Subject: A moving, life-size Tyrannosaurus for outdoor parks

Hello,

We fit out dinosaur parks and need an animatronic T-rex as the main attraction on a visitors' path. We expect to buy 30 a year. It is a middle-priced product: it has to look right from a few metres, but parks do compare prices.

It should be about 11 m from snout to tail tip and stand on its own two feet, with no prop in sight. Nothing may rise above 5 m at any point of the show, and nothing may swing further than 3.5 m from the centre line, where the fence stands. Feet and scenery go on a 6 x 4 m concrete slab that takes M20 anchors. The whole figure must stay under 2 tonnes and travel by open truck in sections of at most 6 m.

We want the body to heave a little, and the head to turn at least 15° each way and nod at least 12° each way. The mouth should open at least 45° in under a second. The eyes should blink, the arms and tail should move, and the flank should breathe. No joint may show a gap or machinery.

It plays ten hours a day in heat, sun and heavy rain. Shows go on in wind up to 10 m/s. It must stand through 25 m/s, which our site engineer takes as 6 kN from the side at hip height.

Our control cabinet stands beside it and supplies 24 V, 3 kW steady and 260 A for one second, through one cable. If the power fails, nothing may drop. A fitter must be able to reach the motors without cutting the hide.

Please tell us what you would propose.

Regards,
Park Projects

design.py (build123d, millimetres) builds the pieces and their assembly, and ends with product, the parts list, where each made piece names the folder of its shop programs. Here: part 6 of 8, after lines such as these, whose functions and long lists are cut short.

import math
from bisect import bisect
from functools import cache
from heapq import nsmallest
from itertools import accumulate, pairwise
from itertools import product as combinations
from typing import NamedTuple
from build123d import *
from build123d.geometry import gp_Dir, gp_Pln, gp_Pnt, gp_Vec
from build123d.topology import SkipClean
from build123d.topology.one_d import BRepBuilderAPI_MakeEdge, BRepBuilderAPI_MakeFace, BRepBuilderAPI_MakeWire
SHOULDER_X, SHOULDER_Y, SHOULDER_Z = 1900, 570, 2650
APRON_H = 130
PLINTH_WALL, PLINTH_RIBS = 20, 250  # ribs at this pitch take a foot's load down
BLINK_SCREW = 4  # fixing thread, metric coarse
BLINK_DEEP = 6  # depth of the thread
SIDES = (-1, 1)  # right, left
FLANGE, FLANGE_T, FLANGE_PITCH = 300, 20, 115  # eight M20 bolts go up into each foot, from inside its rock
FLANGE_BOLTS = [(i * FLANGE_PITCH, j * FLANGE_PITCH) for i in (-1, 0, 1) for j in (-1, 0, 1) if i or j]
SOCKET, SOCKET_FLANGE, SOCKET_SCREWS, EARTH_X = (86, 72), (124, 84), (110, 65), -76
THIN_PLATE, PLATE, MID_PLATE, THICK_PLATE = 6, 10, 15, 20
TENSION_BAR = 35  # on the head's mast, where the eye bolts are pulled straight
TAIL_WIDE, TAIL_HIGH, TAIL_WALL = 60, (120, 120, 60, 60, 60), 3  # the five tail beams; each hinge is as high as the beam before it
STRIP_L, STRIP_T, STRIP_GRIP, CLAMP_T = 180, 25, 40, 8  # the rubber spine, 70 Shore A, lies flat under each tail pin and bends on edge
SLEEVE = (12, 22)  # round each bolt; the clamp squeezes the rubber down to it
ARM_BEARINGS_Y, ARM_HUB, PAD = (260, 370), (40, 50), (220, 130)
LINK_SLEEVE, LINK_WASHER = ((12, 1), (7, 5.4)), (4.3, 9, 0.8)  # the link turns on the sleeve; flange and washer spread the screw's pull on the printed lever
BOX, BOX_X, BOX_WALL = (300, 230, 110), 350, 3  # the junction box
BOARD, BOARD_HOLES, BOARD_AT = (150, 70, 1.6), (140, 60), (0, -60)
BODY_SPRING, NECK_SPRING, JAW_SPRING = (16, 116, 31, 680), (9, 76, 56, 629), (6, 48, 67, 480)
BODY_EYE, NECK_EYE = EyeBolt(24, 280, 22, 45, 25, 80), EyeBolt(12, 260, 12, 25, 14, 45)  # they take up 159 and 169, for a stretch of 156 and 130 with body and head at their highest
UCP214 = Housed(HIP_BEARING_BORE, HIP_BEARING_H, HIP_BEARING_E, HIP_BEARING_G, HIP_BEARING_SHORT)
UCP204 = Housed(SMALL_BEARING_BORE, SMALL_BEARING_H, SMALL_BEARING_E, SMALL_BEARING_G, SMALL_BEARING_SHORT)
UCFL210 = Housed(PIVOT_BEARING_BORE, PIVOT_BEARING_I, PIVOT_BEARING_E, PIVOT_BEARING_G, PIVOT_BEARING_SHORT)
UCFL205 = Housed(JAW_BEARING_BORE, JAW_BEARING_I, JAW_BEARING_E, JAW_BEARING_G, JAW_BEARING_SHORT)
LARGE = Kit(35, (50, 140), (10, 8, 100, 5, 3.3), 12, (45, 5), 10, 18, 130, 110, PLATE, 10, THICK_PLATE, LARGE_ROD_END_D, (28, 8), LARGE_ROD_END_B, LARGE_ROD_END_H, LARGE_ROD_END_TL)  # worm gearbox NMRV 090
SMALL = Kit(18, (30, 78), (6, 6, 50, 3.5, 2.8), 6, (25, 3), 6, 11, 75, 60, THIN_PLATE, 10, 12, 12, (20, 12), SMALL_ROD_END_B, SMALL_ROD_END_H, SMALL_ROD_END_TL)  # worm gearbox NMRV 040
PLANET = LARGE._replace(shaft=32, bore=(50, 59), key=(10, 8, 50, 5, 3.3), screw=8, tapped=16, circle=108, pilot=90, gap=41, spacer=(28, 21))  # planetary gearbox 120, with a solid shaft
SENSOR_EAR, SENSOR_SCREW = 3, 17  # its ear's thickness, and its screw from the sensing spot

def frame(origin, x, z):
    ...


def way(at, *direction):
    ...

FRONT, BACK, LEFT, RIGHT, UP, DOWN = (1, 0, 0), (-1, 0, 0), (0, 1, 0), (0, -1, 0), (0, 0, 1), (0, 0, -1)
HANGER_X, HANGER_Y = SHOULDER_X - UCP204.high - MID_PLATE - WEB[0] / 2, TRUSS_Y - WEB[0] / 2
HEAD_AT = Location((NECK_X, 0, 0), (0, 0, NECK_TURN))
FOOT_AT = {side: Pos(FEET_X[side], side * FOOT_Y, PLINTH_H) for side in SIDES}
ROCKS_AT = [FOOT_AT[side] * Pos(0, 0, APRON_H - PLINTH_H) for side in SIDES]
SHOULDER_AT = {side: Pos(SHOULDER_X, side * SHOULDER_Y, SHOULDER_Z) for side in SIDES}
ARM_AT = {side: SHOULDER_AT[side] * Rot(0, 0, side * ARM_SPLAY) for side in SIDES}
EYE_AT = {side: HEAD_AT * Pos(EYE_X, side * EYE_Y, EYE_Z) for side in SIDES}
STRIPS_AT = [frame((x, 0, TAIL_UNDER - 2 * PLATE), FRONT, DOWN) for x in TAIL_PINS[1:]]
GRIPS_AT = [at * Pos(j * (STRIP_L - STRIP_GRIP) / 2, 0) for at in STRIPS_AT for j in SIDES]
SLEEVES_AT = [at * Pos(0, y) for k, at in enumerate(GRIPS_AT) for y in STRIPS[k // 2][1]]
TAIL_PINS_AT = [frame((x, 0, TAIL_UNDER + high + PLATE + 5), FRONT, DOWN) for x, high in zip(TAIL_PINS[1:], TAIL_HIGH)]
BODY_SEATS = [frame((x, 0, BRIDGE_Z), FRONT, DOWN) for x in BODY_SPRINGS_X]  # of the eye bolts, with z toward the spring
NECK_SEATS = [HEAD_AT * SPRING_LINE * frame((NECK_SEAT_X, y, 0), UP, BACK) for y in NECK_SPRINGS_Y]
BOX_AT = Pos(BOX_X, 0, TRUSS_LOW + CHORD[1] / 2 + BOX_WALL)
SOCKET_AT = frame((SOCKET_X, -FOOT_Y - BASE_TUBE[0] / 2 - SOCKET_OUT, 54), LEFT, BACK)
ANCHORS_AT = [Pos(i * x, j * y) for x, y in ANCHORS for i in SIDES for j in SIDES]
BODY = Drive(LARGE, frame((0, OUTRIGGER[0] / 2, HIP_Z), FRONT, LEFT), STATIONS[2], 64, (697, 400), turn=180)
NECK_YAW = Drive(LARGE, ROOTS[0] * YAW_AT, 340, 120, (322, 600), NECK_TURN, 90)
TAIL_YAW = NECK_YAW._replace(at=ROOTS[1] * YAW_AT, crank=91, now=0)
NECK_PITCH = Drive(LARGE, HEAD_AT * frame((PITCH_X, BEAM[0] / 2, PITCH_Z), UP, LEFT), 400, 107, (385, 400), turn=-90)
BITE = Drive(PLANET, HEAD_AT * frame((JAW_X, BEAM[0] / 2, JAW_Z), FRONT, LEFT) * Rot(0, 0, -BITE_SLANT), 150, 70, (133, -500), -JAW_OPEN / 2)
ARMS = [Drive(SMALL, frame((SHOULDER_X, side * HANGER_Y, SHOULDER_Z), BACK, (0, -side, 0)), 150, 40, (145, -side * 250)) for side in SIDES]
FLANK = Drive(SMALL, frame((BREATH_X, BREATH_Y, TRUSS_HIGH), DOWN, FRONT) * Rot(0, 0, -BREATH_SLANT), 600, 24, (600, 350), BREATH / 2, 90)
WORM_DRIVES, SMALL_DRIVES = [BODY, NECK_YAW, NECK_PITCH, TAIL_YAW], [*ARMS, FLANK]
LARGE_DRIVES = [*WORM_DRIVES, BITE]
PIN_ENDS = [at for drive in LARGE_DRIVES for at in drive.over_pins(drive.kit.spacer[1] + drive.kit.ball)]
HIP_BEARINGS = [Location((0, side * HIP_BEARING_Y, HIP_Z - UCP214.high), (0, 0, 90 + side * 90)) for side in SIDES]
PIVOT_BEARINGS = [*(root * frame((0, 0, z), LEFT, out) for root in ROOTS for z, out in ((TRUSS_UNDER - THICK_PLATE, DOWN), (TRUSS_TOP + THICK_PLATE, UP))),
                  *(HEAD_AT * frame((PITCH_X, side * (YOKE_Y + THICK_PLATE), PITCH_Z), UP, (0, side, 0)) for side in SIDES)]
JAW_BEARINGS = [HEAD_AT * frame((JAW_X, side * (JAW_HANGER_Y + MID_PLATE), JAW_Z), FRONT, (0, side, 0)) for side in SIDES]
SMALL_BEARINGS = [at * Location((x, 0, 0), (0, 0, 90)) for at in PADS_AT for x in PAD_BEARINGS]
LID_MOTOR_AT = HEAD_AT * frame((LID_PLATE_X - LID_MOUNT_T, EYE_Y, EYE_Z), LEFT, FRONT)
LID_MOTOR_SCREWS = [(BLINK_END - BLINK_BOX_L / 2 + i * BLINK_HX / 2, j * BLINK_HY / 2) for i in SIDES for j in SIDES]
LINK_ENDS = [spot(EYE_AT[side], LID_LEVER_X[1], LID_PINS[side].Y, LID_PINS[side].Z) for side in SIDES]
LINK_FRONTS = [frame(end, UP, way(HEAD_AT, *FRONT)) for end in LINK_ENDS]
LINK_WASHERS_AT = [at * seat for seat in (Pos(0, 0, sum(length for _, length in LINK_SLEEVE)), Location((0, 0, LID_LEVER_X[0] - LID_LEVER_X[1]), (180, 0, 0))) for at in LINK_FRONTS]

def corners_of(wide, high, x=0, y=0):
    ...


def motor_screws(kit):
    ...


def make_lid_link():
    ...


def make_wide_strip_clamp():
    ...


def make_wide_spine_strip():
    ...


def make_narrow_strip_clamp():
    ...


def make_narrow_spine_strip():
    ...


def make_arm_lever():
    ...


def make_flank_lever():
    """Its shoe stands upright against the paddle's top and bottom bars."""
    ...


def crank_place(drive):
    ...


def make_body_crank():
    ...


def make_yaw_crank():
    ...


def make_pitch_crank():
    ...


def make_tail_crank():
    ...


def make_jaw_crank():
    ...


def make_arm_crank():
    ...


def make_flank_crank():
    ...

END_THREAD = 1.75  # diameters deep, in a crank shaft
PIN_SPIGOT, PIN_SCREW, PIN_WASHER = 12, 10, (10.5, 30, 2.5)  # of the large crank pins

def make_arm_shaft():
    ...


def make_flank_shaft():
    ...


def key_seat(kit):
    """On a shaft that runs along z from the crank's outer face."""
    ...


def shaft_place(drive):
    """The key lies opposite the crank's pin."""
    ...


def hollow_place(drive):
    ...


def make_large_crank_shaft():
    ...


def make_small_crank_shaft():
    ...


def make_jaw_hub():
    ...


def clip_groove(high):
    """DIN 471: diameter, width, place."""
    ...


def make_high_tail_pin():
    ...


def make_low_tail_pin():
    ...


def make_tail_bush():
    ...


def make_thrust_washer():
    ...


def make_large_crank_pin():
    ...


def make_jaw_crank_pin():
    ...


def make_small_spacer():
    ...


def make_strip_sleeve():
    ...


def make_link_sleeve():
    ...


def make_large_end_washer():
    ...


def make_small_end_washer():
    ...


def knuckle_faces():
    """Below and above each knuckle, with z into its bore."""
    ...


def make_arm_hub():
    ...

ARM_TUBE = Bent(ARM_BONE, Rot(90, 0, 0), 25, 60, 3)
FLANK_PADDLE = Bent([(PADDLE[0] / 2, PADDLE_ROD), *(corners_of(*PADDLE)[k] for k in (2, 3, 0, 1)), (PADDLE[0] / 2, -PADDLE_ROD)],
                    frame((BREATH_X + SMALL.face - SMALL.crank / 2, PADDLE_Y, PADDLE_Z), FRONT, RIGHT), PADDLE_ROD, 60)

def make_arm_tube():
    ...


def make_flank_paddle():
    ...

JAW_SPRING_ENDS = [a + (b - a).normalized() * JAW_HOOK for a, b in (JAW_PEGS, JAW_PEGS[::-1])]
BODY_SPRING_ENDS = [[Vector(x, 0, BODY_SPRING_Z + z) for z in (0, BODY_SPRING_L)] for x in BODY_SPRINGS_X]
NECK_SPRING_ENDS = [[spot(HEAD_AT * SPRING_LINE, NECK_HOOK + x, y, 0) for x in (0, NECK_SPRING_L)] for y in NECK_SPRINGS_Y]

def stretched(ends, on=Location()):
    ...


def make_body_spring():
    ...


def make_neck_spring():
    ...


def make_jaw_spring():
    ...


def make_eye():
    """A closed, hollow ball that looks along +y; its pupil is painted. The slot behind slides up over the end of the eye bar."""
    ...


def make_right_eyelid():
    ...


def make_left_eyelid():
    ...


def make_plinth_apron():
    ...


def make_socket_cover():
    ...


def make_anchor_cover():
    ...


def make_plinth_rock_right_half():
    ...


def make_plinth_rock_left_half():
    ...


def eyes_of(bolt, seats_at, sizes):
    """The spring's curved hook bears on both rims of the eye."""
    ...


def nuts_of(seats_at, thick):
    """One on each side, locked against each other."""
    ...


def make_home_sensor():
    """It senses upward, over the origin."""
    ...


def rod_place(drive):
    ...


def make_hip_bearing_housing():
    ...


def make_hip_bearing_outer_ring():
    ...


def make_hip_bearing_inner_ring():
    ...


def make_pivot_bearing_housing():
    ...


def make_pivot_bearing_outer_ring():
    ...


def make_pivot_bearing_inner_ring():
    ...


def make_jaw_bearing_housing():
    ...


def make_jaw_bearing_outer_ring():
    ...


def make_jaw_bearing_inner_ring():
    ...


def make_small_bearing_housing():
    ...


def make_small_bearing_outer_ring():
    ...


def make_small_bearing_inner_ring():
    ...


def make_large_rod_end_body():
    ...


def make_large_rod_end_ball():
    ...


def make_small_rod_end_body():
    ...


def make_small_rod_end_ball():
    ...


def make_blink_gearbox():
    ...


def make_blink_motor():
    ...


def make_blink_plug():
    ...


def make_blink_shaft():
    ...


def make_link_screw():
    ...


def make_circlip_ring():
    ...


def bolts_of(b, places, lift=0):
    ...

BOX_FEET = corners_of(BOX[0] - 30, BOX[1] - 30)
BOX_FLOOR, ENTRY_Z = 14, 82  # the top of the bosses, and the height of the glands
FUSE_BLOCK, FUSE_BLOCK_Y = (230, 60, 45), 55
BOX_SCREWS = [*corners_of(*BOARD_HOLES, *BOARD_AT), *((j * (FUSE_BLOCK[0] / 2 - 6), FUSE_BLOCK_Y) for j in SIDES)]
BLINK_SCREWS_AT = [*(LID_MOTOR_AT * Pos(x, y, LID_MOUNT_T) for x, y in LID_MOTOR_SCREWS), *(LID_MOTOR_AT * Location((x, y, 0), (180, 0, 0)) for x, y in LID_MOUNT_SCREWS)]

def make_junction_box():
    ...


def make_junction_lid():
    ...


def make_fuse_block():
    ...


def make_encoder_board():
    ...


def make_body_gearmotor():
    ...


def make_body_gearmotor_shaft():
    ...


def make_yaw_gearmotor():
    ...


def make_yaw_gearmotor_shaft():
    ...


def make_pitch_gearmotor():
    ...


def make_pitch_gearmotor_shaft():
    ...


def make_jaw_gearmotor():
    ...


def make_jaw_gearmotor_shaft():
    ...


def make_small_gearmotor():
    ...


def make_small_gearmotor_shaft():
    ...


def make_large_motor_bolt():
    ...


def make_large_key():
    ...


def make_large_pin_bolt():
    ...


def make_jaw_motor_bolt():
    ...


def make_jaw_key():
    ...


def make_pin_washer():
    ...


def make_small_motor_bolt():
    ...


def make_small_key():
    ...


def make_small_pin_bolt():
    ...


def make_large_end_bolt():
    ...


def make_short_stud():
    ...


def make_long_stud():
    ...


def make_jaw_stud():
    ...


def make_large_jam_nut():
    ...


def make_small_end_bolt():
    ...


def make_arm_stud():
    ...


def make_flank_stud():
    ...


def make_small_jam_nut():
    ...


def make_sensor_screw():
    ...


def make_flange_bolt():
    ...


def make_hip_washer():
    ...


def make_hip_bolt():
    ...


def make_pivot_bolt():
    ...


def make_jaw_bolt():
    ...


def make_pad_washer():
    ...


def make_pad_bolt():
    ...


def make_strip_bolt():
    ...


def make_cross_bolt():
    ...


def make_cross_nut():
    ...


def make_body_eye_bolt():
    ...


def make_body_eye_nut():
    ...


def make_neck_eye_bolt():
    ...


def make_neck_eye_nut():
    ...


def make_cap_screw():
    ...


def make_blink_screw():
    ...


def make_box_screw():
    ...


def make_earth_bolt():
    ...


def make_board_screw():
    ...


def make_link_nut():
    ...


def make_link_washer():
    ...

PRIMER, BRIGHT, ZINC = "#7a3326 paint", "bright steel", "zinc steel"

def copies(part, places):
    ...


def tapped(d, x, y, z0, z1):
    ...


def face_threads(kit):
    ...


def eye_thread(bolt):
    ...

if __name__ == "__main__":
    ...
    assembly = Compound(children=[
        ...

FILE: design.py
        *copies(make_arm_shaft(), [frame((SHOULDER_X, side * (HANGER_Y - SMALL.face), SHOULDER_Z), FRONT, (0, side, 0)) for side in SIDES]),  # Arm shaft
        *copies(make_arm_lever(), [drive.lever_at * Pos(0, 0, -SMALL.crank) for drive in ARMS]),  # Arm lever
        *copies(make_arm_hub(), [SHOULDER_AT[side] for side in SIDES]),  # Arm hub
        *copies(make_arm_tube(), [ARM_AT[side] * ARM_TUBE.at for side in SIDES]),  # Arm tube
        FLANK.lever_at * Pos(0, 0, -SMALL.crank) * make_flank_shaft(),  # Flank shaft-1
        FLANK.lever_at * Pos(0, 0, -SMALL.crank) * make_flank_lever(),  # Flank lever-1
        FLANK_PADDLE.at * make_flank_paddle(),  # Flank paddle-1
        *copies(make_hip_bearing_housing(), HIP_BEARINGS),  # Hip bearing housing
        *copies(make_hip_bearing_outer_ring(), HIP_BEARINGS),  # Hip bearing outer ring
        *copies(make_hip_bearing_inner_ring(), HIP_BEARINGS),  # Hip bearing inner ring
        *copies(make_pivot_bearing_housing(), PIVOT_BEARINGS),  # Pivot bearing housing
        *copies(make_pivot_bearing_outer_ring(), PIVOT_BEARINGS),  # Pivot bearing outer ring
        *copies(make_pivot_bearing_inner_ring(), PIVOT_BEARINGS),  # Pivot bearing inner ring
        *copies(make_jaw_bearing_housing(), JAW_BEARINGS),  # Jaw bearing housing
        *copies(make_jaw_bearing_outer_ring(), JAW_BEARINGS),  # Jaw bearing outer ring
        *copies(make_jaw_bearing_inner_ring(), JAW_BEARINGS),  # Jaw bearing inner ring
        *copies(make_small_bearing_housing(), SMALL_BEARINGS),  # Small bearing housing
        *copies(make_small_bearing_outer_ring(), SMALL_BEARINGS),  # Small bearing outer ring
        *copies(make_small_bearing_inner_ring(), SMALL_BEARINGS),  # Small bearing inner ring
        *copies(make_tail_bush(), knuckle_faces()),  # Tail bush
        *copies(make_thrust_washer(), [at * Rot(180, 0, 0) for at in knuckle_faces()]),  # Thrust washer
        *copies(make_high_tail_pin(), TAIL_PINS_AT[:2]),  # High tail pin
        *copies(make_low_tail_pin(), TAIL_PINS_AT[2:]),  # Low tail pin
        *copies(make_circlip_ring(), [at * Pos(0, 0, clip_groove(high)[2] + 0.05) for at, high in zip(TAIL_PINS_AT, TAIL_HIGH)]),  # Circlip ring
        *copies(make_wide_spine_strip(), STRIPS_AT[:2]),  # Wide spine strip
        *copies(make_narrow_spine_strip(), STRIPS_AT[2:]),  # Narrow spine strip
        *copies(make_strip_sleeve(), SLEEVES_AT),  # Strip sleeve
        *copies(make_link_sleeve(), LINK_FRONTS),  # Link sleeve
        *copies(make_wide_strip_clamp(), [at * Pos(0, 0, SLEEVE[1]) for at in GRIPS_AT[:4]]),  # Wide strip clamp
        *copies(make_narrow_strip_clamp(), [at * Pos(0, 0, SLEEVE[1]) for at in GRIPS_AT[4:]]),  # Narrow strip clamp
        BODY.motor_at * make_body_gearmotor(),  # Body gearmotor-1
        hollow_place(BODY) * make_body_gearmotor_shaft(),  # Body gearmotor shaft-1
        *copies(make_yaw_gearmotor(), [drive.motor_at for drive in (NECK_YAW, TAIL_YAW)]),  # Yaw gearmotor
        *copies(make_yaw_gearmotor_shaft(), [hollow_place(drive) for drive in (NECK_YAW, TAIL_YAW)]),  # Yaw gearmotor shaft
        NECK_PITCH.motor_at * make_pitch_gearmotor(),  # Pitch gearmotor-1
        hollow_place(NECK_PITCH) * make_pitch_gearmotor_shaft(),  # Pitch gearmotor shaft-1
        BITE.motor_at * make_jaw_gearmotor(),  # Jaw gearmotor-1
        shaft_place(BITE) * make_jaw_gearmotor_shaft(),  # Jaw gearmotor shaft-1
        *copies(make_small_gearmotor(), [drive.motor_at for drive in SMALL_DRIVES]),  # Small gearmotor
        *copies(make_small_gearmotor_shaft(), [hollow_place(drive) for drive in SMALL_DRIVES]),  # Small gearmotor shaft
        crank_place(BODY) * make_body_crank(),  # Body crank-1
        crank_place(NECK_YAW) * make_yaw_crank(),  # Yaw crank-1
        crank_place(NECK_PITCH) * make_pitch_crank(),  # Pitch crank-1
        crank_place(TAIL_YAW) * make_tail_crank(),  # Tail crank-1
        crank_place(BITE) * make_jaw_crank(),  # Jaw crank-1
        *copies(make_arm_crank(), [crank_place(drive) for drive in ARMS]),  # Arm crank
        crank_place(FLANK) * make_flank_crank(),  # Flank crank-1
        shaft_place(BITE) * make_jaw_hub(),  # Jaw hub-1
        *copies(make_large_motor_bolt(), [drive.motor_at * Pos(x, y, LARGE.plate) for drive in WORM_DRIVES for x, y in motor_screws(LARGE)]),  # Large motor bolt
        *copies(make_large_crank_shaft(), [shaft_place(drive) for drive in WORM_DRIVES]),  # Large crank shaft
        *copies(make_large_key(), [shaft_place(drive) * key_seat(LARGE) for drive in WORM_DRIVES]),  # Large key
        *copies(make_large_crank_pin(), [at for drive in WORM_DRIVES for at in drive.over_pins(-PIN_SPIGOT)]),  # Large crank pin
        *copies(make_large_pin_bolt(), [at * Pos(0, 0, PIN_WASHER[2]) for at in PIN_ENDS]),  # Large pin bolt
        *copies(make_jaw_motor_bolt(), [BITE.motor_at * Pos(x, y, PLANET.plate) for x, y in motor_screws(PLANET)]),  # Jaw motor bolt
        shaft_place(BITE) * key_seat(PLANET) * make_jaw_key(),  # Jaw key-1
        *copies(make_jaw_crank_pin(), BITE.over_pins(-PIN_SPIGOT)),  # Jaw crank pin
        *copies(make_pin_washer(), PIN_ENDS),  # Pin washer
        *copies(make_small_motor_bolt(), [drive.motor_at * Pos(x, y, SMALL.plate) for drive in SMALL_DRIVES for x, y in motor_screws(SMALL)]),  # Small motor bolt
        *copies(make_small_crank_shaft(), [shaft_place(drive) for drive in SMALL_DRIVES]),  # Small crank shaft
        *copies(make_small_key(), [shaft_place(drive) * key_seat(SMALL) for drive in SMALL_DRIVES]),  # Small key
        *copies(make_small_spacer(), [at for drive in SMALL_DRIVES for at in drive.over_pins()]),  # Small spacer
        *copies(make_small_pin_bolt(), [at for drive in SMALL_DRIVES for at in drive.over_pins(SMALL.spacer[1] + SMALL.ball)]),  # Small pin bolt
        *copies(make_large_end_washer(), [drive.end_at for drive in LARGE_DRIVES]),  # Large end washer
        *copies(make_large_end_bolt(), [drive.end_at * Pos(0, 0, LARGE.washer[1]) for drive in LARGE_DRIVES]),  # Large end bolt
        *copies(make_short_stud(), [rod_place(BODY), rod_place(NECK_PITCH)]),  # Short stud
        *copies(make_long_stud(), [rod_place(NECK_YAW), rod_place(TAIL_YAW)]),  # Long stud
        rod_place(BITE) * make_jaw_stud(),  # Jaw stud-1
        *copies(make_large_jam_nut(), [at for drive in LARGE_DRIVES for at in drive.rod_ends(LARGE.reach)]),  # Large jam nut
        *copies(make_large_rod_end_body(), [at * Rot(180, 0, 90) for drive in LARGE_DRIVES for at in drive.rod_ends()]),  # Large rod end body
        *copies(make_large_rod_end_ball(), [at * Rot(180, 0, 90) for drive in LARGE_DRIVES for at in drive.rod_ends()]),  # Large rod end ball
        *copies(make_small_end_washer(), [drive.end_at for drive in SMALL_DRIVES]),  # Small end washer
        *copies(make_small_end_bolt(), [drive.end_at * Pos(0, 0, SMALL.washer[1]) for drive in SMALL_DRIVES]),  # Small end bolt
        *copies(make_arm_stud(), [rod_place(ARMS[0]), rod_place(ARMS[1])]),  # Arm stud
        rod_place(FLANK) * make_flank_stud(),  # Flank stud-1
        *copies(make_small_jam_nut(), [at for drive in SMALL_DRIVES for at in drive.rod_ends(SMALL.reach)]),  # Small jam nut
        *copies(make_small_rod_end_body(), [at * Rot(180, 0, 90) for drive in SMALL_DRIVES for at in drive.rod_ends()]),  # Small rod end body
        *copies(make_small_rod_end_ball(), [at * Rot(180, 0, 90) for drive in SMALL_DRIVES for at in drive.rod_ends()]),  # Small rod end ball
        *copies(make_home_sensor(), [drive.sensor_at for drive in LARGE_DRIVES + SMALL_DRIVES]),  # Home sensor
        *copies(make_sensor_screw(), [drive.sensor_at * Pos(SENSOR_SCREW, 0, SENSOR_EAR) for drive in LARGE_DRIVES + SMALL_DRIVES]),  # Sensor screw
        *copies(make_flange_bolt(), [FOOT_AT[side] * Location((x, y, -FLANGE_T), (180, 0, 0)) for side in SIDES for x, y in FLANGE_BOLTS]),  # Flange bolt
        *copies(make_hip_washer(), bolts_of(UCP214, HIP_BEARINGS)),  # Hip washer
        *copies(make_hip_bolt(), bolts_of(UCP214, HIP_BEARINGS, 3)),  # Hip bolt
        *copies(make_pivot_bolt(), bolts_of(UCFL210, PIVOT_BEARINGS)),  # Pivot bolt
        *copies(make_jaw_bolt(), bolts_of(UCFL205, JAW_BEARINGS)),  # Jaw bolt
        *copies(make_pad_washer(), bolts_of(UCP204, SMALL_BEARINGS)),  # Pad washer
        *copies(make_pad_bolt(), bolts_of(UCP204, SMALL_BEARINGS, 2)),  # Pad bolt
        *copies(make_strip_bolt(), [at * Pos(0, 0, SLEEVE[1] + CLAMP_T) for at in SLEEVES_AT]),  # Strip bolt
        *copies(make_cross_bolt(), [SHOULDER_AT[side] * Rot(0, -90, 0) * Pos(0, 0, ARM_HUB[0] / 2) for side in SIDES]),  # Cross bolt
        *copies(make_cross_nut(), [SHOULDER_AT[side] * Rot(0, 90, 0) * Pos(0, 0, ARM_HUB[0] / 2) for side in SIDES]),  # Cross nut
        *copies(make_body_eye_bolt(), eyes_of(BODY_EYE, BODY_SEATS, BODY_SPRING)),  # Body eye bolt
        *copies(make_body_eye_nut(), nuts_of(BODY_SEATS, THICK_PLATE)),  # Body eye nut
        *copies(make_neck_eye_bolt(), eyes_of(NECK_EYE, NECK_SEATS, NECK_SPRING)),  # Neck eye bolt
        *copies(make_neck_eye_nut(), nuts_of(NECK_SEATS, TENSION_BAR)),  # Neck eye nut
        *copies(make_body_spring(), [stretched(ends) for ends in BODY_SPRING_ENDS]),  # Body spring
        *copies(make_neck_spring(), [stretched(ends, HEAD_AT) for ends in NECK_SPRING_ENDS]),  # Neck spring
        stretched(JAW_SPRING_ENDS, HEAD_AT) * make_jaw_spring(),  # Jaw spring-1
        BOX_AT * make_junction_box(),  # Junction box-1
        LID_MOTOR_AT * make_blink_gearbox(),  # Blink gearbox-1
        LID_MOTOR_AT * make_blink_motor(),  # Blink motor-1
        LID_MOTOR_AT * make_blink_plug(),  # Blink plug-1
        LID_MOTOR_AT * make_blink_shaft(),  # Blink shaft-1
        *copies(make_cap_screw(), [SOCKET_AT * Pos(x, y, 4) for x, y in corners_of(*SOCKET_SCREWS)]),  # Cap screw

        *copies(make_blink_screw(), BLINK_SCREWS_AT),  # Blink screw
        *copies(make_box_screw(), [BOX_AT * Location((x, y, -BOX_WALL), (180, 0, 0)) for x, y in BOX_FEET]),  # Box screw
        SOCKET_AT * Pos(EARTH_X, 0, 1) * make_earth_bolt(),  # Earth bolt-1
        BOX_AT * Pos(*BOARD_AT, BOX_FLOOR) * make_encoder_board(),  # Encoder board-1
        BOX_AT * Pos(0, FUSE_BLOCK_Y, BOX_FLOOR) * make_fuse_block(),  # Fuse block-1
        *copies(make_board_screw(), [BOX_AT * Pos(x, y, BOX_FLOOR + BOARD[2]) for x, y in BOX_SCREWS]),  # Board screw
        BOX_AT * Pos(0, 0, BOX[2]) * make_junction_lid(),  # Junction lid-1
        EYE_AT[-1] * make_right_eyelid(),  # Right eyelid-1
        EYE_AT[1] * make_left_eyelid(),  # Left eyelid-1
        frame(LINK_ENDS[0], LINK_ENDS[1] - LINK_ENDS[0], way(HEAD_AT, *FRONT)) * Pos(0, 0, LINK_SLEEVE[0][1] + 0.2) * make_lid_link(),  # Lid link-1
        *copies(make_link_screw(), [at * Pos(0, 0, LINK_WASHER[2]) for at in LINK_WASHERS_AT[:2]]),  # Link screw
        *copies(make_link_nut(), [at * Pos(0, 0, LINK_WASHER[2]) for at in LINK_WASHERS_AT[2:]]),  # Link nut
        *copies(make_link_washer(), LINK_WASHERS_AT),  # Link washer
        *copies(make_eye(), [EYE_AT[side] * Rot(0, 0, 90 - side * 90) for side in SIDES]),  # Eye
        make_plinth_apron(),  # Plinth apron-1
        make_socket_cover(),  # Socket cover-1
        *copies(make_anchor_cover(), [at * Pos(0, 0, APRON_H - PLINTH_WALL) for at in ANCHORS_AT]),  # Anchor cover
        *copies(make_plinth_rock_right_half(), ROCKS_AT),  # Plinth rock right half
        *copies(make_plinth_rock_left_half(), ROCKS_AT),  # Plinth rock left half
    ])

    product = {
        "name": "Animatronic Tyrannosaurus, 11 m",
        "yearly": 30,
        "pieces": {
            "Base rail": {"folder": "base_rail", "material": "structural steel S355", "finish": PRIMER},
            "Base end": {"folder": "base_end", "material": "structural steel S355", "finish": PRIMER},
            "Base tie": {"folder": "base_tie", "material": "structural steel S355", "finish": PRIMER},
            "Deck joist": {"folder": "deck_joist", "material": "structural steel S355", "finish": PRIMER},
            "Pedestal": {"folder": "pedestal", "material": "structural steel S355", "finish": PRIMER},
            "Anchor plate": {"folder": "anchor_plate", "material": "structural steel S355", "finish": PRIMER},
            "Deck panel": {"folder": "deck_panel", "material": "plywood", "finish": "#b08d5a wood"},
            "Foot plate": {"folder": "foot_plate", "material": "structural steel S355", "finish": PRIMER},
            "Socket bracket": {"folder": "socket_bracket", "material": "structural steel S355", "finish": PRIMER},
            "Motion socket": {"bought": "24 V power inlet: heavy-duty modular panel socket IP65, size 32 B, keyed, lever lock, 10 power contacts 70 A, 48 contacts 10 A and earth", "material": "aluminium", "finish": "grey paint", "grams": 750},
            "Earth lug": {"bought": "ring terminal M6, 10 mm2, earth", "material": "copper", "finish": "tin", "grams": 1.4},
            "Right foot column": {"folder": "right_foot_column", "material": "structural steel S355", "finish": PRIMER},
            "Right shin column": {"folder": "right_shin_column", "material": "structural steel S355", "finish": PRIMER},
            "Right thigh column": {"folder": "right_thigh_column", "material": "structural steel S355", "finish": PRIMER},
            "Left foot column": {"folder": "left_foot_column", "material": "structural steel S355", "finish": PRIMER},
            "Left shin column": {"folder": "left_shin_column", "material": "structural steel S355", "finish": PRIMER},
            "Left thigh column": {"folder": "left_thigh_column", "material": "structural steel S355", "finish": PRIMER},
            "Pelvis beam": {"folder": "pelvis_beam", "material": "structural steel S355", "finish": PRIMER},
            "Front outrigger": {"folder": "front_outrigger", "material": "structural steel S355", "finish": PRIMER},
            "Rear outrigger": {"folder": "rear_outrigger", "material": "structural steel S355", "finish": PRIMER},
            "Thigh mast": {"folder": "thigh_mast", "material": "structural steel S355", "finish": PRIMER},
            "Left thigh arm": {"folder": "left_thigh_arm", "material": "structural steel S355", "finish": PRIMER},
            "Right thigh arm": {"folder": "right_thigh_arm", "material": "structural steel S355", "finish": PRIMER},
            "Leg flange": {"folder": "leg_flange", "material": "structural steel S355", "finish": PRIMER},
            "Pelvis cap": {"folder": "pelvis_cap", "material": "structural steel S355", "finish": PRIMER},
            "Pelvis gusset": {"folder": "pelvis_gusset", "material": "structural steel S355", "finish": PRIMER},
            "Hip pad": {"folder": "hip_pad", "material": "structural steel S355", "finish": PRIMER},
            "Body motor plate": {"folder": "body_motor_plate", "material": "structural steel S355", "finish": PRIMER},
            "Spring saddle": {"folder": "spring_saddle", "material": "structural steel S355", "finish": PRIMER},
            "Outrigger cap": {"folder": "outrigger_cap", "material": "structural steel S355", "finish": PRIMER},
            "Body spring lug": {"folder": "body_spring_lug", "material": "structural steel S355", "finish": PRIMER},
            "Truss chord": {"folder": "truss_chord", "material": "structural steel S355", "finish": PRIMER},
            "Truss post": {"folder": "truss_post", "material": "structural steel S355", "finish": PRIMER},
            "Spring post": {"folder": "spring_post", "material": "structural steel S355", "finish": PRIMER},
            "Spring bridge": {"folder": "spring_bridge", "material": "structural steel S355", "finish": PRIMER},
            "Truss tie": {"folder": "truss_tie", "material": "structural steel S355", "finish": PRIMER},
            "Rear diagonal": {"folder": "rear_diagonal", "material": "structural steel S355", "finish": PRIMER},
            "Front diagonal": {"folder": "front_diagonal", "material": "structural steel S355", "finish": PRIMER},
            "Hip beam": {"folder": "hip_beam", "material": "structural steel S355", "finish": PRIMER},
            "Shoulder hanger": {"folder": "shoulder_hanger", "material": "structural steel S355", "finish": PRIMER},
            "Hip cheek": {"folder": "hip_cheek", "material": "structural steel S355", "finish": PRIMER},
            "Hip journal": {"folder": "hip_journal", "material": "structural steel S355", "finish": BRIGHT},
            "Foot pilot": {"folder": "foot_pilot", "material": "structural steel S355", "finish": PRIMER},
            "Bearing shelf": {"folder": "bearing_shelf", "material": "structural steel S355", "finish": PRIMER},
            "Yaw motor plate": {"folder": "yaw_motor_plate", "material": "structural steel S355", "finish": PRIMER},
            "Body lug foot": {"folder": "body_lug_foot", "material": "structural steel S355", "finish": PRIMER},
            "Body lug": {"folder": "body_lug", "material": "structural steel S355", "finish": PRIMER},
            "Lifting eye": {"folder": "lifting_eye", "material": "structural steel S355", "finish": PRIMER},
            "Box tray": {"folder": "box_tray", "material": "structural steel S355", "finish": PRIMER},
            "Bearing pad": {"folder": "bearing_pad", "material": "structural steel S355", "finish": PRIMER},
            "Arm motor plate": {"folder": "arm_motor_plate", "material": "structural steel S355", "finish": PRIMER},
            "Flank motor plate": {"folder": "flank_motor_plate", "material": "structural steel S355", "finish": PRIMER},
            "Pivot post": {"folder": "pivot_post", "material": "structural steel S355", "finish": PRIMER},
            "Yaw lever": {"folder": "yaw_lever", "material": "structural steel S355", "finish": PRIMER},
            "Post cap": {"folder": "post_cap", "material": "structural steel S355", "finish": PRIMER},
            "Pivot journal": {"folder": "pivot_journal", "material": "structural steel S355", "finish": BRIGHT},
            "Yoke cheek": {"folder": "yoke_cheek", "material": "structural steel S355", "finish": PRIMER},
            "Tension bar": {"folder": "tension_bar", "material": "structural steel S355", "finish": PRIMER},
            "Spring bar": {"folder": "spring_bar", "material": "structural steel S355", "finish": PRIMER},
            "Neck spring lug": {"folder": "neck_spring_lug", "material": "structural steel S355", "finish": PRIMER},
            "Neck beam": {"folder": "neck_beam", "material": "structural steel S355", "finish": PRIMER},
            "Neck mast": {"folder": "neck_mast", "material": "structural steel S355", "finish": PRIMER},
            "Neck stay": {"folder": "neck_stay", "material": "structural steel S355", "finish": PRIMER},
            "Jaw bridge": {"folder": "jaw_bridge", "material": "structural steel S355", "finish": PRIMER},
            "Cheek tie": {"folder": "cheek_tie", "material": "structural steel S355", "finish": PRIMER},
            "Snout ridge": {"folder": "snout_ridge", "material": "structural steel S355", "finish": PRIMER},
            "Right snout tube": {"folder": "right_snout_tube", "material": "structural steel S355", "finish": PRIMER},
            "Left snout tube": {"folder": "left_snout_tube", "material": "structural steel S355", "finish": PRIMER},
            "Nose tie": {"folder": "nose_tie", "material": "structural steel S355", "finish": PRIMER},
            "Trunnion pad": {"folder": "trunnion_pad", "material": "structural steel S355", "finish": PRIMER},
            "Pitch motor plate": {"folder": "pitch_motor_plate", "material": "structural steel S355", "finish": PRIMER},
            "Jaw motor plate": {"folder": "jaw_motor_plate", "material": "structural steel S355", "finish": PRIMER},
            "Sensor post": {"folder": "sensor_post", "material": "structural steel S355", "finish": PRIMER},
            "Beam cap": {"folder": "beam_cap", "material": "structural steel S355", "finish": PRIMER},
            "Jaw hanger": {"folder": "jaw_hanger", "material": "structural steel S355", "finish": PRIMER},
            "Lid plate": {"folder": "lid_plate", "material": "structural steel S355", "finish": PRIMER},
            "Blink mount": {"folder": "blink_mount", "material": "structural steel S355", "finish": ZINC},
            "Lid pin": {"folder": "lid_pin", "material": "structural steel S355", "finish": BRIGHT},
            "Eye stand": {"folder": "eye_stand", "material": "structural steel S355", "finish": PRIMER},
            "Eye bar": {"folder": "eye_bar", "material": "structural steel S355", "finish": PRIMER},
            "Spring peg": {"folder": "spring_peg", "material": "structural steel S355", "finish": PRIMER},
            "Jaw spring lug": {"folder": "jaw_spring_lug", "material": "structural steel S355", "finish": PRIMER},
            "Jaw root": {"folder": "jaw_root", "material": "structural steel S355", "finish": PRIMER},
            "Jaw middle tube": {"folder": "jaw_middle_tube", "material": "structural steel S355", "finish": PRIMER},
            "Chin tie": {"folder": "chin_tie", "material": "structural steel S355", "finish": PRIMER},
            "Jaw side tube": {"folder": "jaw_side_tube", "material": "structural steel S355", "finish": PRIMER},
            "Jaw cap": {"folder": "jaw_cap", "material": "structural steel S355", "finish": PRIMER},
            "Jaw lever": {"folder": "jaw_lever", "material": "structural steel S355", "finish": PRIMER},
            "Jaw horn": {"folder": "jaw_horn", "material": "structural steel S355", "finish": PRIMER},
            "Jaw shaft": {"folder": "jaw_shaft", "material": "structural steel S355", "finish": BRIGHT},
            "Tail beam 1": {"folder": "tail_beam_1", "material": "structural steel S355", "finish": PRIMER},
            "Tail beam 2": {"folder": "tail_beam_2", "material": "structural steel S355", "finish": PRIMER},
            "Tail beam 3": {"folder": "tail_beam_3", "material": "structural steel S355", "finish": PRIMER},
            "Tail beam 4": {"folder": "tail_beam_4", "material": "structural steel S355", "finish": PRIMER},
            "Tail beam 5": {"folder": "tail_beam_5", "material": "structural steel S355", "finish": PRIMER},
            "Tail stay": {"folder": "tail_stay", "material": "structural steel S355", "finish": PRIMER},
            "Tail lug": {"folder": "tail_lug", "material": "structural steel S355", "finish": PRIMER},
            "High tail knuckle": {"folder": "high_tail_knuckle", "material": "structural steel S355", "finish": PRIMER},
            "High knuckle plate": {"folder": "high_knuckle_plate", "material": "structural steel S355", "finish": PRIMER},
            "Wide tail cross": {"folder": "wide_tail_cross", "material": "structural steel S355", "finish": PRIMER},
            "Low tail knuckle": {"folder": "low_tail_knuckle", "material": "structural steel S355", "finish": PRIMER},
            "Low knuckle plate": {"folder": "low_knuckle_plate", "material": "structural steel S355", "finish": PRIMER},
            "Narrow tail cross": {"folder": "narrow_tail_cross", "material": "structural steel S355", "finish": PRIMER},
            "Cross packer": {"folder": "cross_packer", "material": "structural steel S355", "finish": PRIMER},
            "Torso rib 1": {"folder": "torso_rib_1", "material": "structural steel S355", "finish": PRIMER},
            "Torso rib 2": {"folder": "torso_rib_2", "material": "structural steel S355", "finish": PRIMER},
            "Torso rib 3": {"folder": "torso_rib_3", "material": "structural steel S355", "finish": PRIMER},
            "Torso rib 4": {"folder": "torso_rib_4", "material": "structural steel S355", "finish": PRIMER},
            "Torso rib 5": {"folder": "torso_rib_5", "material": "structural steel S355", "finish": PRIMER},
            "Hip rib 1": {"folder": "hip_rib_1", "material": "structural steel S355", "finish": PRIMER},
            "Hip rib 2": {"folder": "hip_rib_2", "material": "structural steel S355", "finish": PRIMER},
            "Hip rib 3": {"folder": "hip_rib_3", "material": "structural steel S355", "finish": PRIMER},
            "Hip rib 4": {"folder": "hip_rib_4", "material": "structural steel S355", "finish": PRIMER},
            "Torso hoop 1": {"folder": "torso_hoop_1", "material": "structural steel S355", "finish": PRIMER},
            "Torso hoop 2": {"folder": "torso_hoop_2", "material": "structural steel S355", "finish": PRIMER},
            "Torso hoop 3": {"folder": "torso_hoop_3", "material": "structural steel S355", "finish": PRIMER},
            "Torso hoop 4": {"folder": "torso_hoop_4", "material": "structural steel S355", "finish": PRIMER},
            "Torso stringer 1": {"folder": "torso_stringer_1", "material": "structural steel S355", "finish": PRIMER},
            "Torso stringer 2": {"folder": "torso_stringer_2", "material": "structural steel S355", "finish": PRIMER},
            "Torso stringer 3": {"folder": "torso_stringer_3", "material": "structural steel S355", "finish": PRIMER},
            "Torso stringer 4": {"folder": "torso_stringer_4", "material": "structural steel S355", "finish": PRIMER},
            "Torso stringer 5": {"folder": "torso_stringer_5", "material": "structural steel S355", "finish": PRIMER},
            "Head rib 1": {"folder": "head_rib_1", "material": "structural steel S355", "finish": PRIMER},
            "Head rib 2": {"folder": "head_rib_2", "material": "structural steel S355", "finish": PRIMER},
            "Head rib 3": {"folder": "head_rib_3", "material": "structural steel S355", "finish": PRIMER},
            "Head rib 4": {"folder": "head_rib_4", "material": "structural steel S355", "finish": PRIMER},
            "Head rib 5": {"folder": "head_rib_5", "material": "structural steel S355", "finish": PRIMER},
            "Head rib 6": {"folder": "head_rib_6", "material": "structural steel S355", "finish": PRIMER},
            "Head hoop 1": {"folder": "head_hoop_1", "material": "structural steel S355", "finish": PRIMER},
            "Head hoop 2": {"folder": "head_hoop_2", "material": "structural steel S355", "finish": PRIMER},
            "Head hoop 3": {"folder": "head_hoop_3", "material": "structural steel S355", "finish": PRIMER},
            "Head hoop 4": {"folder": "head_hoop_4", "material": "structural steel S355", "finish": PRIMER},
            "Head hoop 5": {"folder": "head_hoop_5", "material": "structural steel S355", "finish": PRIMER},
            "Head stringer 1": {"folder": "head_stringer_1", "material": "structural steel S355", "finish": PRIMER},
            "Head stringer 2": {"folder": "head_stringer_2", "material": "structural steel S355", "finish": PRIMER},
            "Head stringer 3": {"folder": "head_stringer_3", "material": "structural steel S355", "finish": PRIMER},
            "Head stringer 4": {"folder": "head_stringer_4", "material": "structural steel S355", "finish": PRIMER},
            "Head stringer 5": {"folder": "head_stringer_5", "material": "structural steel S355", "finish": PRIMER},
            "Jaw rib 1": {"folder": "jaw_rib_1", "material": "structural steel S355", "finish": PRIMER},
            "Jaw rib 2": {"folder": "jaw_rib_2", "material": "structural steel S355", "finish": PRIMER},
            "Jaw rib 3": {"folder": "jaw_rib_3", "material": "structural steel S355", "finish": PRIMER},
            "Jaw hoop 1": {"folder": "jaw_hoop_1", "material": "structural steel S355", "finish": PRIMER},
            "Jaw hoop 2": {"folder": "jaw_hoop_2", "material": "structural steel S355", "finish": PRIMER},
            "Jaw hoop 3": {"folder": "jaw_hoop_3", "material": "structural steel S355", "finish": PRIMER},
            "Jaw stringer 1": {"folder": "jaw_stringer_1", "material": "structural steel S355", "finish": PRIMER},
            "Jaw stringer 2": {"folder": "jaw_stringer_2", "material": "structural steel S355", "finish": PRIMER},
            "Tail rib 1": {"folder": "tail_rib_1", "material": "structural steel S355", "finish": PRIMER},
            "Tail rib 2": {"folder": "tail_rib_2", "material": "structural steel S355", "finish": PRIMER},
            "Tail rib 3": {"folder": "tail_rib_3", "material": "structural steel S355", "finish": PRIMER},
            "Tail rib 4": {"folder": "tail_rib_4", "material": "structural steel S355", "finish": PRIMER},
            "Tail rib 5": {"folder": "tail_rib_5", "material": "structural steel S355", "finish": PRIMER},
            "Tail rib 6": {"folder": "tail_rib_6", "material": "structural steel S355", "finish": PRIMER},
            "Tail rib 7": {"folder": "tail_rib_7", "material": "structural steel S355", "finish": PRIMER},
            "Tail rib 8": {"folder": "tail_rib_8", "material": "structural steel S355", "finish": PRIMER},
            "Tail rib 9": {"folder": "tail_rib_9", "material": "structural steel S355", "finish": PRIMER},
            "Tail rib 10": {"folder": "tail_rib_10", "material": "structural steel S355", "finish": PRIMER},
            "Tail rib 11": {"folder": "tail_rib_11", "material": "structural steel S355", "finish": PRIMER},
            "Tail rib 12": {"folder": "tail_rib_12", "material": "structural steel S355", "finish": PRIMER},
            "Tail rib 13": {"folder": "tail_rib_13", "material": "structural steel S355", "finish": PRIMER},
            "Tail rib 14": {"folder": "tail_rib_14", "material": "structural steel S355", "finish": PRIMER},
            "Tail rib 15": {"folder": "tail_rib_15", "material": "structural steel S355", "finish": PRIMER},
            "Tail stringer 1": {"folder": "tail_stringer_1", "material": "structural steel S355", "finish": PRIMER},
            "Tail stringer 2": {"folder": "tail_stringer_2", "material": "structural steel S355", "finish": PRIMER},
            "Tail stringer 3": {"folder": "tail_stringer_3", "material": "structural steel S355", "finish": PRIMER},
            "Tail stringer 4": {"folder": "tail_stringer_4", "material": "structural steel S355", "finish": PRIMER},
            "Tail tip rod": {"folder": "tail_tip_rod", "material": "structural steel S355", "finish": PRIMER},
            "Right leg rib 1": {"folder": "right_leg_rib_1", "material": "structural steel S355", "finish": PRIMER},
            "Right leg rib 2": {"folder": "right_leg_rib_2", "material": "structural steel S355", "finish": PRIMER},
            "Right leg rib 3": {"folder": "right_leg_rib_3", "material": "structural steel S355", "finish": PRIMER},
            "Right leg rib 4": {"folder": "right_leg_rib_4", "material": "structural steel S355", "finish": PRIMER},
            "Right leg rib 5": {"folder": "right_leg_rib_5", "material": "structural steel S355", "finish": PRIMER},
            "Right leg rib 6": {"folder": "right_leg_rib_6", "material": "structural steel S355", "finish": PRIMER},
            "Right leg rib 7": {"folder": "right_leg_rib_7", "material": "structural steel S355", "finish": PRIMER},
            "Right leg rib 8": {"folder": "right_leg_rib_8", "material": "structural steel S355", "finish": PRIMER},
            "Left leg rib 1": {"folder": "left_leg_rib_1", "material": "structural steel S355", "finish": PRIMER},
            "Left leg rib 2": {"folder": "left_leg_rib_2", "material": "structural steel S355", "finish": PRIMER},
            "Left leg rib 3": {"folder": "left_leg_rib_3", "material": "structural steel S355", "finish": PRIMER},
            "Left leg rib 4": {"folder": "left_leg_rib_4", "material": "structural steel S355", "finish": PRIMER},
            "Left leg rib 5": {"folder": "left_leg_rib_5", "material": "structural steel S355", "finish": PRIMER},
            "Left leg rib 6": {"folder": "left_leg_rib_6", "material": "structural steel S355", "finish": PRIMER},
            "Left leg rib 7": {"folder": "left_leg_rib_7", "material": "structural steel S355", "finish": PRIMER},
            "Left leg rib 8": {"folder": "left_leg_rib_8", "material": "structural steel S355", "finish": PRIMER},
            "Right thigh rib 1": {"folder": "right_thigh_rib_1", "material": "structural steel S355", "finish": PRIMER},
            "Right thigh rib 2": {"folder": "right_thigh_rib_2", "material": "structural steel S355", "finish": PRIMER},
            "Right thigh rib 3": {"folder": "right_thigh_rib_3", "material": "structural steel S355", "finish": PRIMER},
            "Right thigh rib 4": {"folder": "right_thigh_rib_4", "material": "structural steel S355", "finish": PRIMER},
            "Right thigh rib 5": {"folder": "right_thigh_rib_5", "material": "structural steel S355", "finish": PRIMER},
            "Right thigh rib 6": {"folder": "right_thigh_rib_6", "material": "structural steel S355", "finish": PRIMER},
            "Left thigh rib 1": {"folder": "left_thigh_rib_1", "material": "structural steel S355", "finish": PRIMER},
            "Left thigh rib 2": {"folder": "left_thigh_rib_2", "material": "structural steel S355", "finish": PRIMER},
            "Left thigh rib 3": {"folder": "left_thigh_rib_3", "material": "structural steel S355", "finish": PRIMER},
            "Left thigh rib 4": {"folder": "left_thigh_rib_4", "material": "structural steel S355", "finish": PRIMER},
            "Left thigh rib 5": {"folder": "left_thigh_rib_5", "material": "structural steel S355", "finish": PRIMER},
            "Left thigh rib 6": {"folder": "left_thigh_rib_6", "material": "structural steel S355", "finish": PRIMER},
            "Left thigh rib 7": {"folder": "left_thigh_rib_7", "material": "structural steel S355", "finish": PRIMER},
            "Arm shaft": {"folder": "arm_shaft", "material": "alloy steel 42CrMo4", "finish": BRIGHT},
            "Arm lever": {"folder": "arm_lever", "material": "structural steel S355", "finish": PRIMER},
            "Arm hub": {"folder": "arm_hub", "material": "structural steel S355", "finish": PRIMER},
            "Arm tube": {"folder": "arm_tube", "material": "structural steel S355", "finish": PRIMER},
            "Flank shaft": {"folder": "flank_shaft", "material": "structural steel S355", "finish": BRIGHT},
            "Flank lever": {"folder": "flank_lever", "material": "structural steel S355", "finish": PRIMER},
            "Flank paddle": {"folder": "flank_paddle", "material": "structural steel S355", "finish": PRIMER},
            "Hip bearing housing": {"bought": "pillow block UCP214, shaft 70, 79.4 high, bolts 210 apart", "material": "cast iron", "finish": "green paint", "grams": 3700},
            "Hip bearing outer ring": {"bought": "pillow block UCP214, shaft 70, 79.4 high, bolts 210 apart", "material": "bearing steel 100Cr6 with rubber seals", "finish": "bright steel", "grams": 1100},
            "Hip bearing inner ring": {"bought": "pillow block UCP214, shaft 70, 79.4 high, bolts 210 apart", "material": "bearing steel 100Cr6", "finish": "bright steel", "grams": 950},
            "Pivot bearing housing": {"bought": "oval flanged bearing unit UCFL210, shaft 50, bolts 157 apart", "material": "cast iron", "finish": "green paint", "grams": 1420},
            "Pivot bearing outer ring": {"bought": "oval flanged bearing unit UCFL210, shaft 50, bolts 157 apart", "material": "bearing steel 100Cr6 with rubber seals", "finish": "bright steel", "grams": 429},
            "Pivot bearing inner ring": {"bought": "oval flanged bearing unit UCFL210, shaft 50, bolts 157 apart", "material": "bearing steel 100Cr6", "finish": "bright steel", "grams": 351},
            "Jaw bearing housing": {"bought": "oval flanged bearing unit UCFL205, shaft 25, bolts 99 apart", "material": "cast iron", "finish": "green paint", "grams": 430},
            "Jaw bearing outer ring": {"bought": "oval flanged bearing unit UCFL205, shaft 25, bolts 99 apart", "material": "bearing steel 100Cr6 with rubber seals", "finish": "bright steel", "grams": 105},
            "Jaw bearing inner ring": {"bought": "oval flanged bearing unit UCFL205, shaft 25, bolts 99 apart", "material": "bearing steel 100Cr6", "finish": "bright steel", "grams": 86},
            "Small bearing housing": {"bought": "pillow block UCP204, shaft 20, 33.3 high, bolts 95 apart", "material": "cast iron", "finish": "green paint", "grams": 500},
            "Small bearing outer ring": {"bought": "pillow block UCP204, shaft 20, 33.3 high, bolts 95 apart", "material": "bearing steel 100Cr6 with rubber seals", "finish": "bright steel", "grams": 88},
            "Small bearing inner ring": {"bought": "pillow block UCP204, shaft 20, 33.3 high, bolts 95 apart", "material": "bearing steel 100Cr6", "finish": "bright steel", "grams": 72},
            "Tail bush": {"bought": "wrapped plain bush ISO 3547, 22 x 25 x 25, steel-backed, PTFE-lined, runs dry", "material": "steel with PTFE lining", "finish": "tin", "grams": 21},
            "Thrust washer": {"folder": "thrust_washer", "material": "acetal (POM)", "finish": "white plastic"},
            "High tail pin": {"folder": "high_tail_pin", "material": "alloy steel 42CrMo4", "finish": "chrome"},
            "Low tail pin": {"folder": "low_tail_pin", "material": "alloy steel 42CrMo4", "finish": "chrome"},
            "Circlip ring": {"bought": "shaft circlip DIN 471 22 x 1.2, groove 21 x 1.3", "material": "spring steel", "finish": "blackened spring steel", "grams": 1.5},
            "Wide spine strip": {"folder": "wide_spine_strip", "material": "rubber NR", "finish": "black rubber"},
            "Narrow spine strip": {"folder": "narrow_spine_strip", "material": "rubber NR", "finish": "black rubber"},
            "Strip sleeve": {"folder": "strip_sleeve", "material": "structural steel S355", "finish": ZINC},
            "Link sleeve": {"folder": "link_sleeve", "material": "phosphor bronze", "finish": "bronze"},
            "Wide strip clamp": {"folder": "wide_strip_clamp", "material": "structural steel S355", "finish": ZINC},
            "Narrow strip clamp": {"folder": "narrow_strip_clamp", "material": "structural steel S355", "finish": ZINC},
            "Body gearmotor": {"bought": "double worm gear motor 040/090, hollow shaft 35, 24 V 370 W 19 A, 600:1, 5 rpm, 318 N m, power-off brake, encoder, IP65", "material": "aluminium", "finish": "#2f5f9e paint", "grams": 19700, "threads": face_threads(LARGE)},
            "Body gearmotor shaft": {"bought": "double worm gear motor 040/090, hollow shaft 35, 24 V 370 W 19 A, 600:1, 5 rpm, 318 N m, power-off brake, encoder, IP65", "material": "steel", "finish": "bright steel", "grams": 1100},
            "Yaw gearmotor": {"bought": "double worm gear motor 040/090, hollow shaft 35, 24 V 370 W 19 A, 300:1, 10 rpm, 187 N m, power-off brake, encoder, IP65", "material": "aluminium", "finish": "#2f5f9e paint", "grams": 19700, "threads": face_threads(LARGE)},
            "Yaw gearmotor shaft": {"bought": "double worm gear motor 040/090, hollow shaft 35, 24 V 370 W 19 A, 300:1, 10 rpm, 187 N m, power-off brake, encoder, IP65", "material": "steel", "finish": "bright steel", "grams": 1100},
            "Pitch gearmotor": {"bought": "double worm gear motor 040/090, hollow shaft 35, 24 V 370 W 19 A, 400:1, 7.5 rpm, 245 N m, power-off brake, encoder, IP65", "material": "aluminium", "finish": "#2f5f9e paint", "grams": 19700, "threads": face_threads(LARGE)},
            "Pitch gearmotor shaft": {"bought": "double worm gear motor 040/090, hollow shaft 35, 24 V 370 W 19 A, 400:1, 7.5 rpm, 245 N m, power-off brake, encoder, IP65", "material": "steel", "finish": "bright steel", "grams": 1100},
            "Jaw gearmotor": {"bought": "planetary gear motor 120, 24 V 370 W 19 A, 60:1, 50 rpm, 64 N m, power-off brake, encoder, IP65", "material": "aluminium", "finish": "#2f5f9e paint", "grams": 12200, "threads": face_threads(PLANET)},
            "Jaw gearmotor shaft": {"bought": "planetary gear motor 120, 24 V 370 W 19 A, 60:1, 50 rpm, 64 N m, power-off brake, encoder, IP65", "material": "steel", "finish": "bright steel", "grams": 1250, "threads": [tapped(PLANET.end_screw, 0, 0, 1, 1 + END_THREAD * PLANET.end_screw)]},
            "Small gearmotor": {"bought": "worm gear motor 040, hollow shaft 18, 24 V 60 W 3.5 A, 100:1, 15 rpm, 17 N m, encoder, IP65", "material": "aluminium", "finish": "#2f5f9e paint", "grams": 3500, "threads": face_threads(SMALL)},
            "Small gearmotor shaft": {"bought": "worm gear motor 040, hollow shaft 18, 24 V 60 W 3.5 A, 100:1, 15 rpm, 17 N m, encoder, IP65", "material": "steel", "finish": "bright steel", "grams": 270},
            "Body crank": {"folder": "body_crank", "material": "structural steel S355", "finish": PRIMER},
            "Yaw crank": {"folder": "yaw_crank", "material": "structural steel S355", "finish": PRIMER},
            "Pitch crank": {"folder": "pitch_crank", "material": "structural steel S355", "finish": PRIMER},
            "Tail crank": {"folder": "tail_crank", "material": "structural steel S355", "finish": PRIMER},
            "Jaw crank": {"folder": "jaw_crank", "material": "structural steel S355", "finish": PRIMER},
            "Arm crank": {"folder": "arm_crank", "material": "structural steel S355", "finish": PRIMER},
            "Flank crank": {"folder": "flank_crank", "material": "structural steel S355", "finish": PRIMER},
            "Jaw hub": {"folder": "jaw_hub", "material": "structural steel S355", "finish": PRIMER},
            "Large motor bolt": {"bought": "ISO7380 M10x25"},
            "Large crank shaft": {"folder": "large_crank_shaft", "material": "structural steel S355", "finish": BRIGHT},
            "Large key": {"bought": "parallel key DIN6885 A 10 x 8 x 100, steel C45", "material": "steel C45", "finish": "bright steel", "grams": 61},
            "Large crank pin": {"folder": "large_crank_pin", "material": "structural steel S355", "finish": BRIGHT},
            "Large pin bolt": {"bought": "ISO4017 M10x16"},
            "Jaw motor bolt": {"bought": "ISO7380 M8x25"},
            "Jaw key": {"bought": "parallel key DIN6885 A 10 x 8 x 50, steel C45", "material": "steel C45", "finish": "bright steel", "grams": 30},
            "Jaw crank pin": {"folder": "jaw_crank_pin", "material": "structural steel S355", "finish": BRIGHT},
            "Pin washer": {"bought": "large washer ISO 7093 M10, 10.5 x 30 x 2.5", "material": "steel", "finish": "zinc steel", "grams": 12},
            "Small motor bolt": {"bought": "ISO7380 M6x16"},
            "Small crank shaft": {"folder": "small_crank_shaft", "material": "structural steel S355", "finish": BRIGHT},
            "Small key": {"bought": "parallel key DIN6885 A 6 x 6 x 50, steel C45", "material": "steel C45", "finish": "bright steel", "grams": 14},
            "Small spacer": {"folder": "small_spacer", "material": "steel C45", "finish": ZINC},
            "Small pin bolt": {"bought": "ISO4017 M12x40"},
            "Large end washer": {"folder": "large_end_washer", "material": "structural steel S355", "finish": ZINC},
            "Large end bolt": {"bought": "ISO4017 M12x25"},
            "Short stud": {"bought": "ROD M20x304"},
            "Long stud": {"bought": "ROD M20x504"},  # it buckles at 23 kN; a gale on the tail gives 9 kN
            "Jaw stud": {"bought": "ROD M20x404"},
            "Large jam nut": {"bought": "ISO4035 M20"},
            "Large rod end body": {"bought": "female rod end M20, right-hand, bore 20, 42.5 kN", "material": "zinc steel", "finish": "zinc steel", "grams": 285, "threads": [tapped(LARGE.pin, 0, 0, -LARGE.reach, LARGE.thread - LARGE.reach)]},
            "Large rod end ball": {"bought": "female rod end M20, right-hand, bore 20, 42.5 kN", "material": "bearing steel", "finish": "chrome", "grams": 95},
            "Small end washer": {"folder": "small_end_washer", "material": "structural steel S355", "finish": ZINC},
            "Small end bolt": {"bought": "ISO4017 M6x12"},
            "Arm stud": {"bought": "ROD M12x186"},
            "Flank stud": {"bought": "ROD M12x286"},
            "Small jam nut": {"bought": "ISO4035 M12"},
            "Small rod end body": {"bought": "female rod end M12, right-hand, bore 12, 19 kN", "material": "zinc steel", "finish": "zinc steel", "grams": 81.0, "threads": [tapped(SMALL.pin, 0, 0, -SMALL.reach, SMALL.thread - SMALL.reach)]},
            "Small rod end ball": {"bought": "female rod end M12, right-hand, bore 12, 19 kN", "material": "bearing steel", "finish": "chrome", "grams": 26.0},
            "Home sensor": {"bought": "flat inductive proximity sensor 27 x 10 x 8, 5 V, NPN, range 4 mm, IP67", "material": "PBT", "finish": "black plastic", "grams": 8},
            "Sensor screw": {"bought": "ISO4762 M3x8"},
            "Flange bolt": {"bought": "ISO4017 M20x40"},
            "Hip washer": {"bought": "ISO7089 M20"},
            "Hip bolt": {"bought": "ISO4017 M20x50"},
            "Pivot bolt": {"bought": "ISO4017 M16x35"},
            "Jaw bolt": {"bought": "ISO4017 M14x30"},
            "Pad washer": {"bought": "ISO7089 M10"},
            "Pad bolt": {"bought": "ISO4017 M10x30"},
            "Strip bolt": {"bought": "ISO4017 M8x40"},
            "Cross bolt": {"bought": "ISO4762 M8x50"},
            "Cross nut": {"bought": "ISO7040 M8"},
            "Body eye bolt": {"bought": "eye bolt DIN444 LB M24 x 280, steel 4.6, zinc-plated", "material": "steel", "finish": "zinc steel", "grams": 1130, "threads": eye_thread(BODY_EYE)},
            "Body eye nut": {"bought": "ISO4032 M24"},
            "Neck eye bolt": {"bought": "eye bolt DIN444 LB M12 x 260, steel 4.6, zinc-plated", "material": "steel", "finish": "zinc steel", "grams": 250, "threads": eye_thread(NECK_EYE)},
            "Neck eye nut": {"bought": "ISO4032 M12"},
            "Body spring": {"folder": "body_spring", "material": "spring steel", "finish": "black paint"},
            "Neck spring": {"folder": "neck_spring", "material": "spring steel", "finish": "black paint"},
            "Jaw spring": {"folder": "jaw_spring", "material": "spring steel", "finish": "black paint"},
            "Junction box": {"bought": "junction box IP65, 300 x 230 x 113, with cable glands and clip-on lid", "material": "PC", "finish": "light grey plastic", "grams": 720, "threads": [*(tapped(4, x, y, 0, 11) for x, y in BOX_FEET), *(tapped(3, x, y, BOX_FLOOR, BOX_FLOOR - 8) for x, y in BOX_SCREWS)]},
            "Blink gearbox": {"bought": "worm gear motor 24 V 30 rpm, 1.8 N m, 58 x 40, shaft 8 mm, sealed IP65, keyed M8 plug", "material": "zinc alloy", "finish": "zinc alloy", "grams": 230, "threads": [tapped(BLINK_SCREW, x, y, 0, -BLINK_DEEP) for x, y in LID_MOTOR_SCREWS]},
            "Blink motor": {"bought": "worm gear motor 24 V 30 rpm, 1.8 N m, 58 x 40, shaft 8 mm, sealed IP65, keyed M8 plug", "material": "nickel steel", "finish": "nickel", "grams": 160},
            "Blink plug": {"bought": "worm gear motor 24 V 30 rpm, 1.8 N m, 58 x 40, shaft 8 mm, sealed IP65, keyed M8 plug", "material": "brass", "finish": "nickel", "grams": 3},
            "Blink shaft": {"bought": "worm gear motor 24 V 30 rpm, 1.8 N m, 58 x 40, shaft 8 mm, sealed IP65, keyed M8 plug", "material": "steel", "finish": "steel", "grams": 18.7},
            "Cap screw": {"bought": "ISO4762 M4x10"},
            "Blink screw": {"bought": "ISO4762 M4x8"},
            "Box screw": {"bought": "ISO4762 M4x12"},
            "Earth bolt": {"bought": "ISO4017 M6x10"},
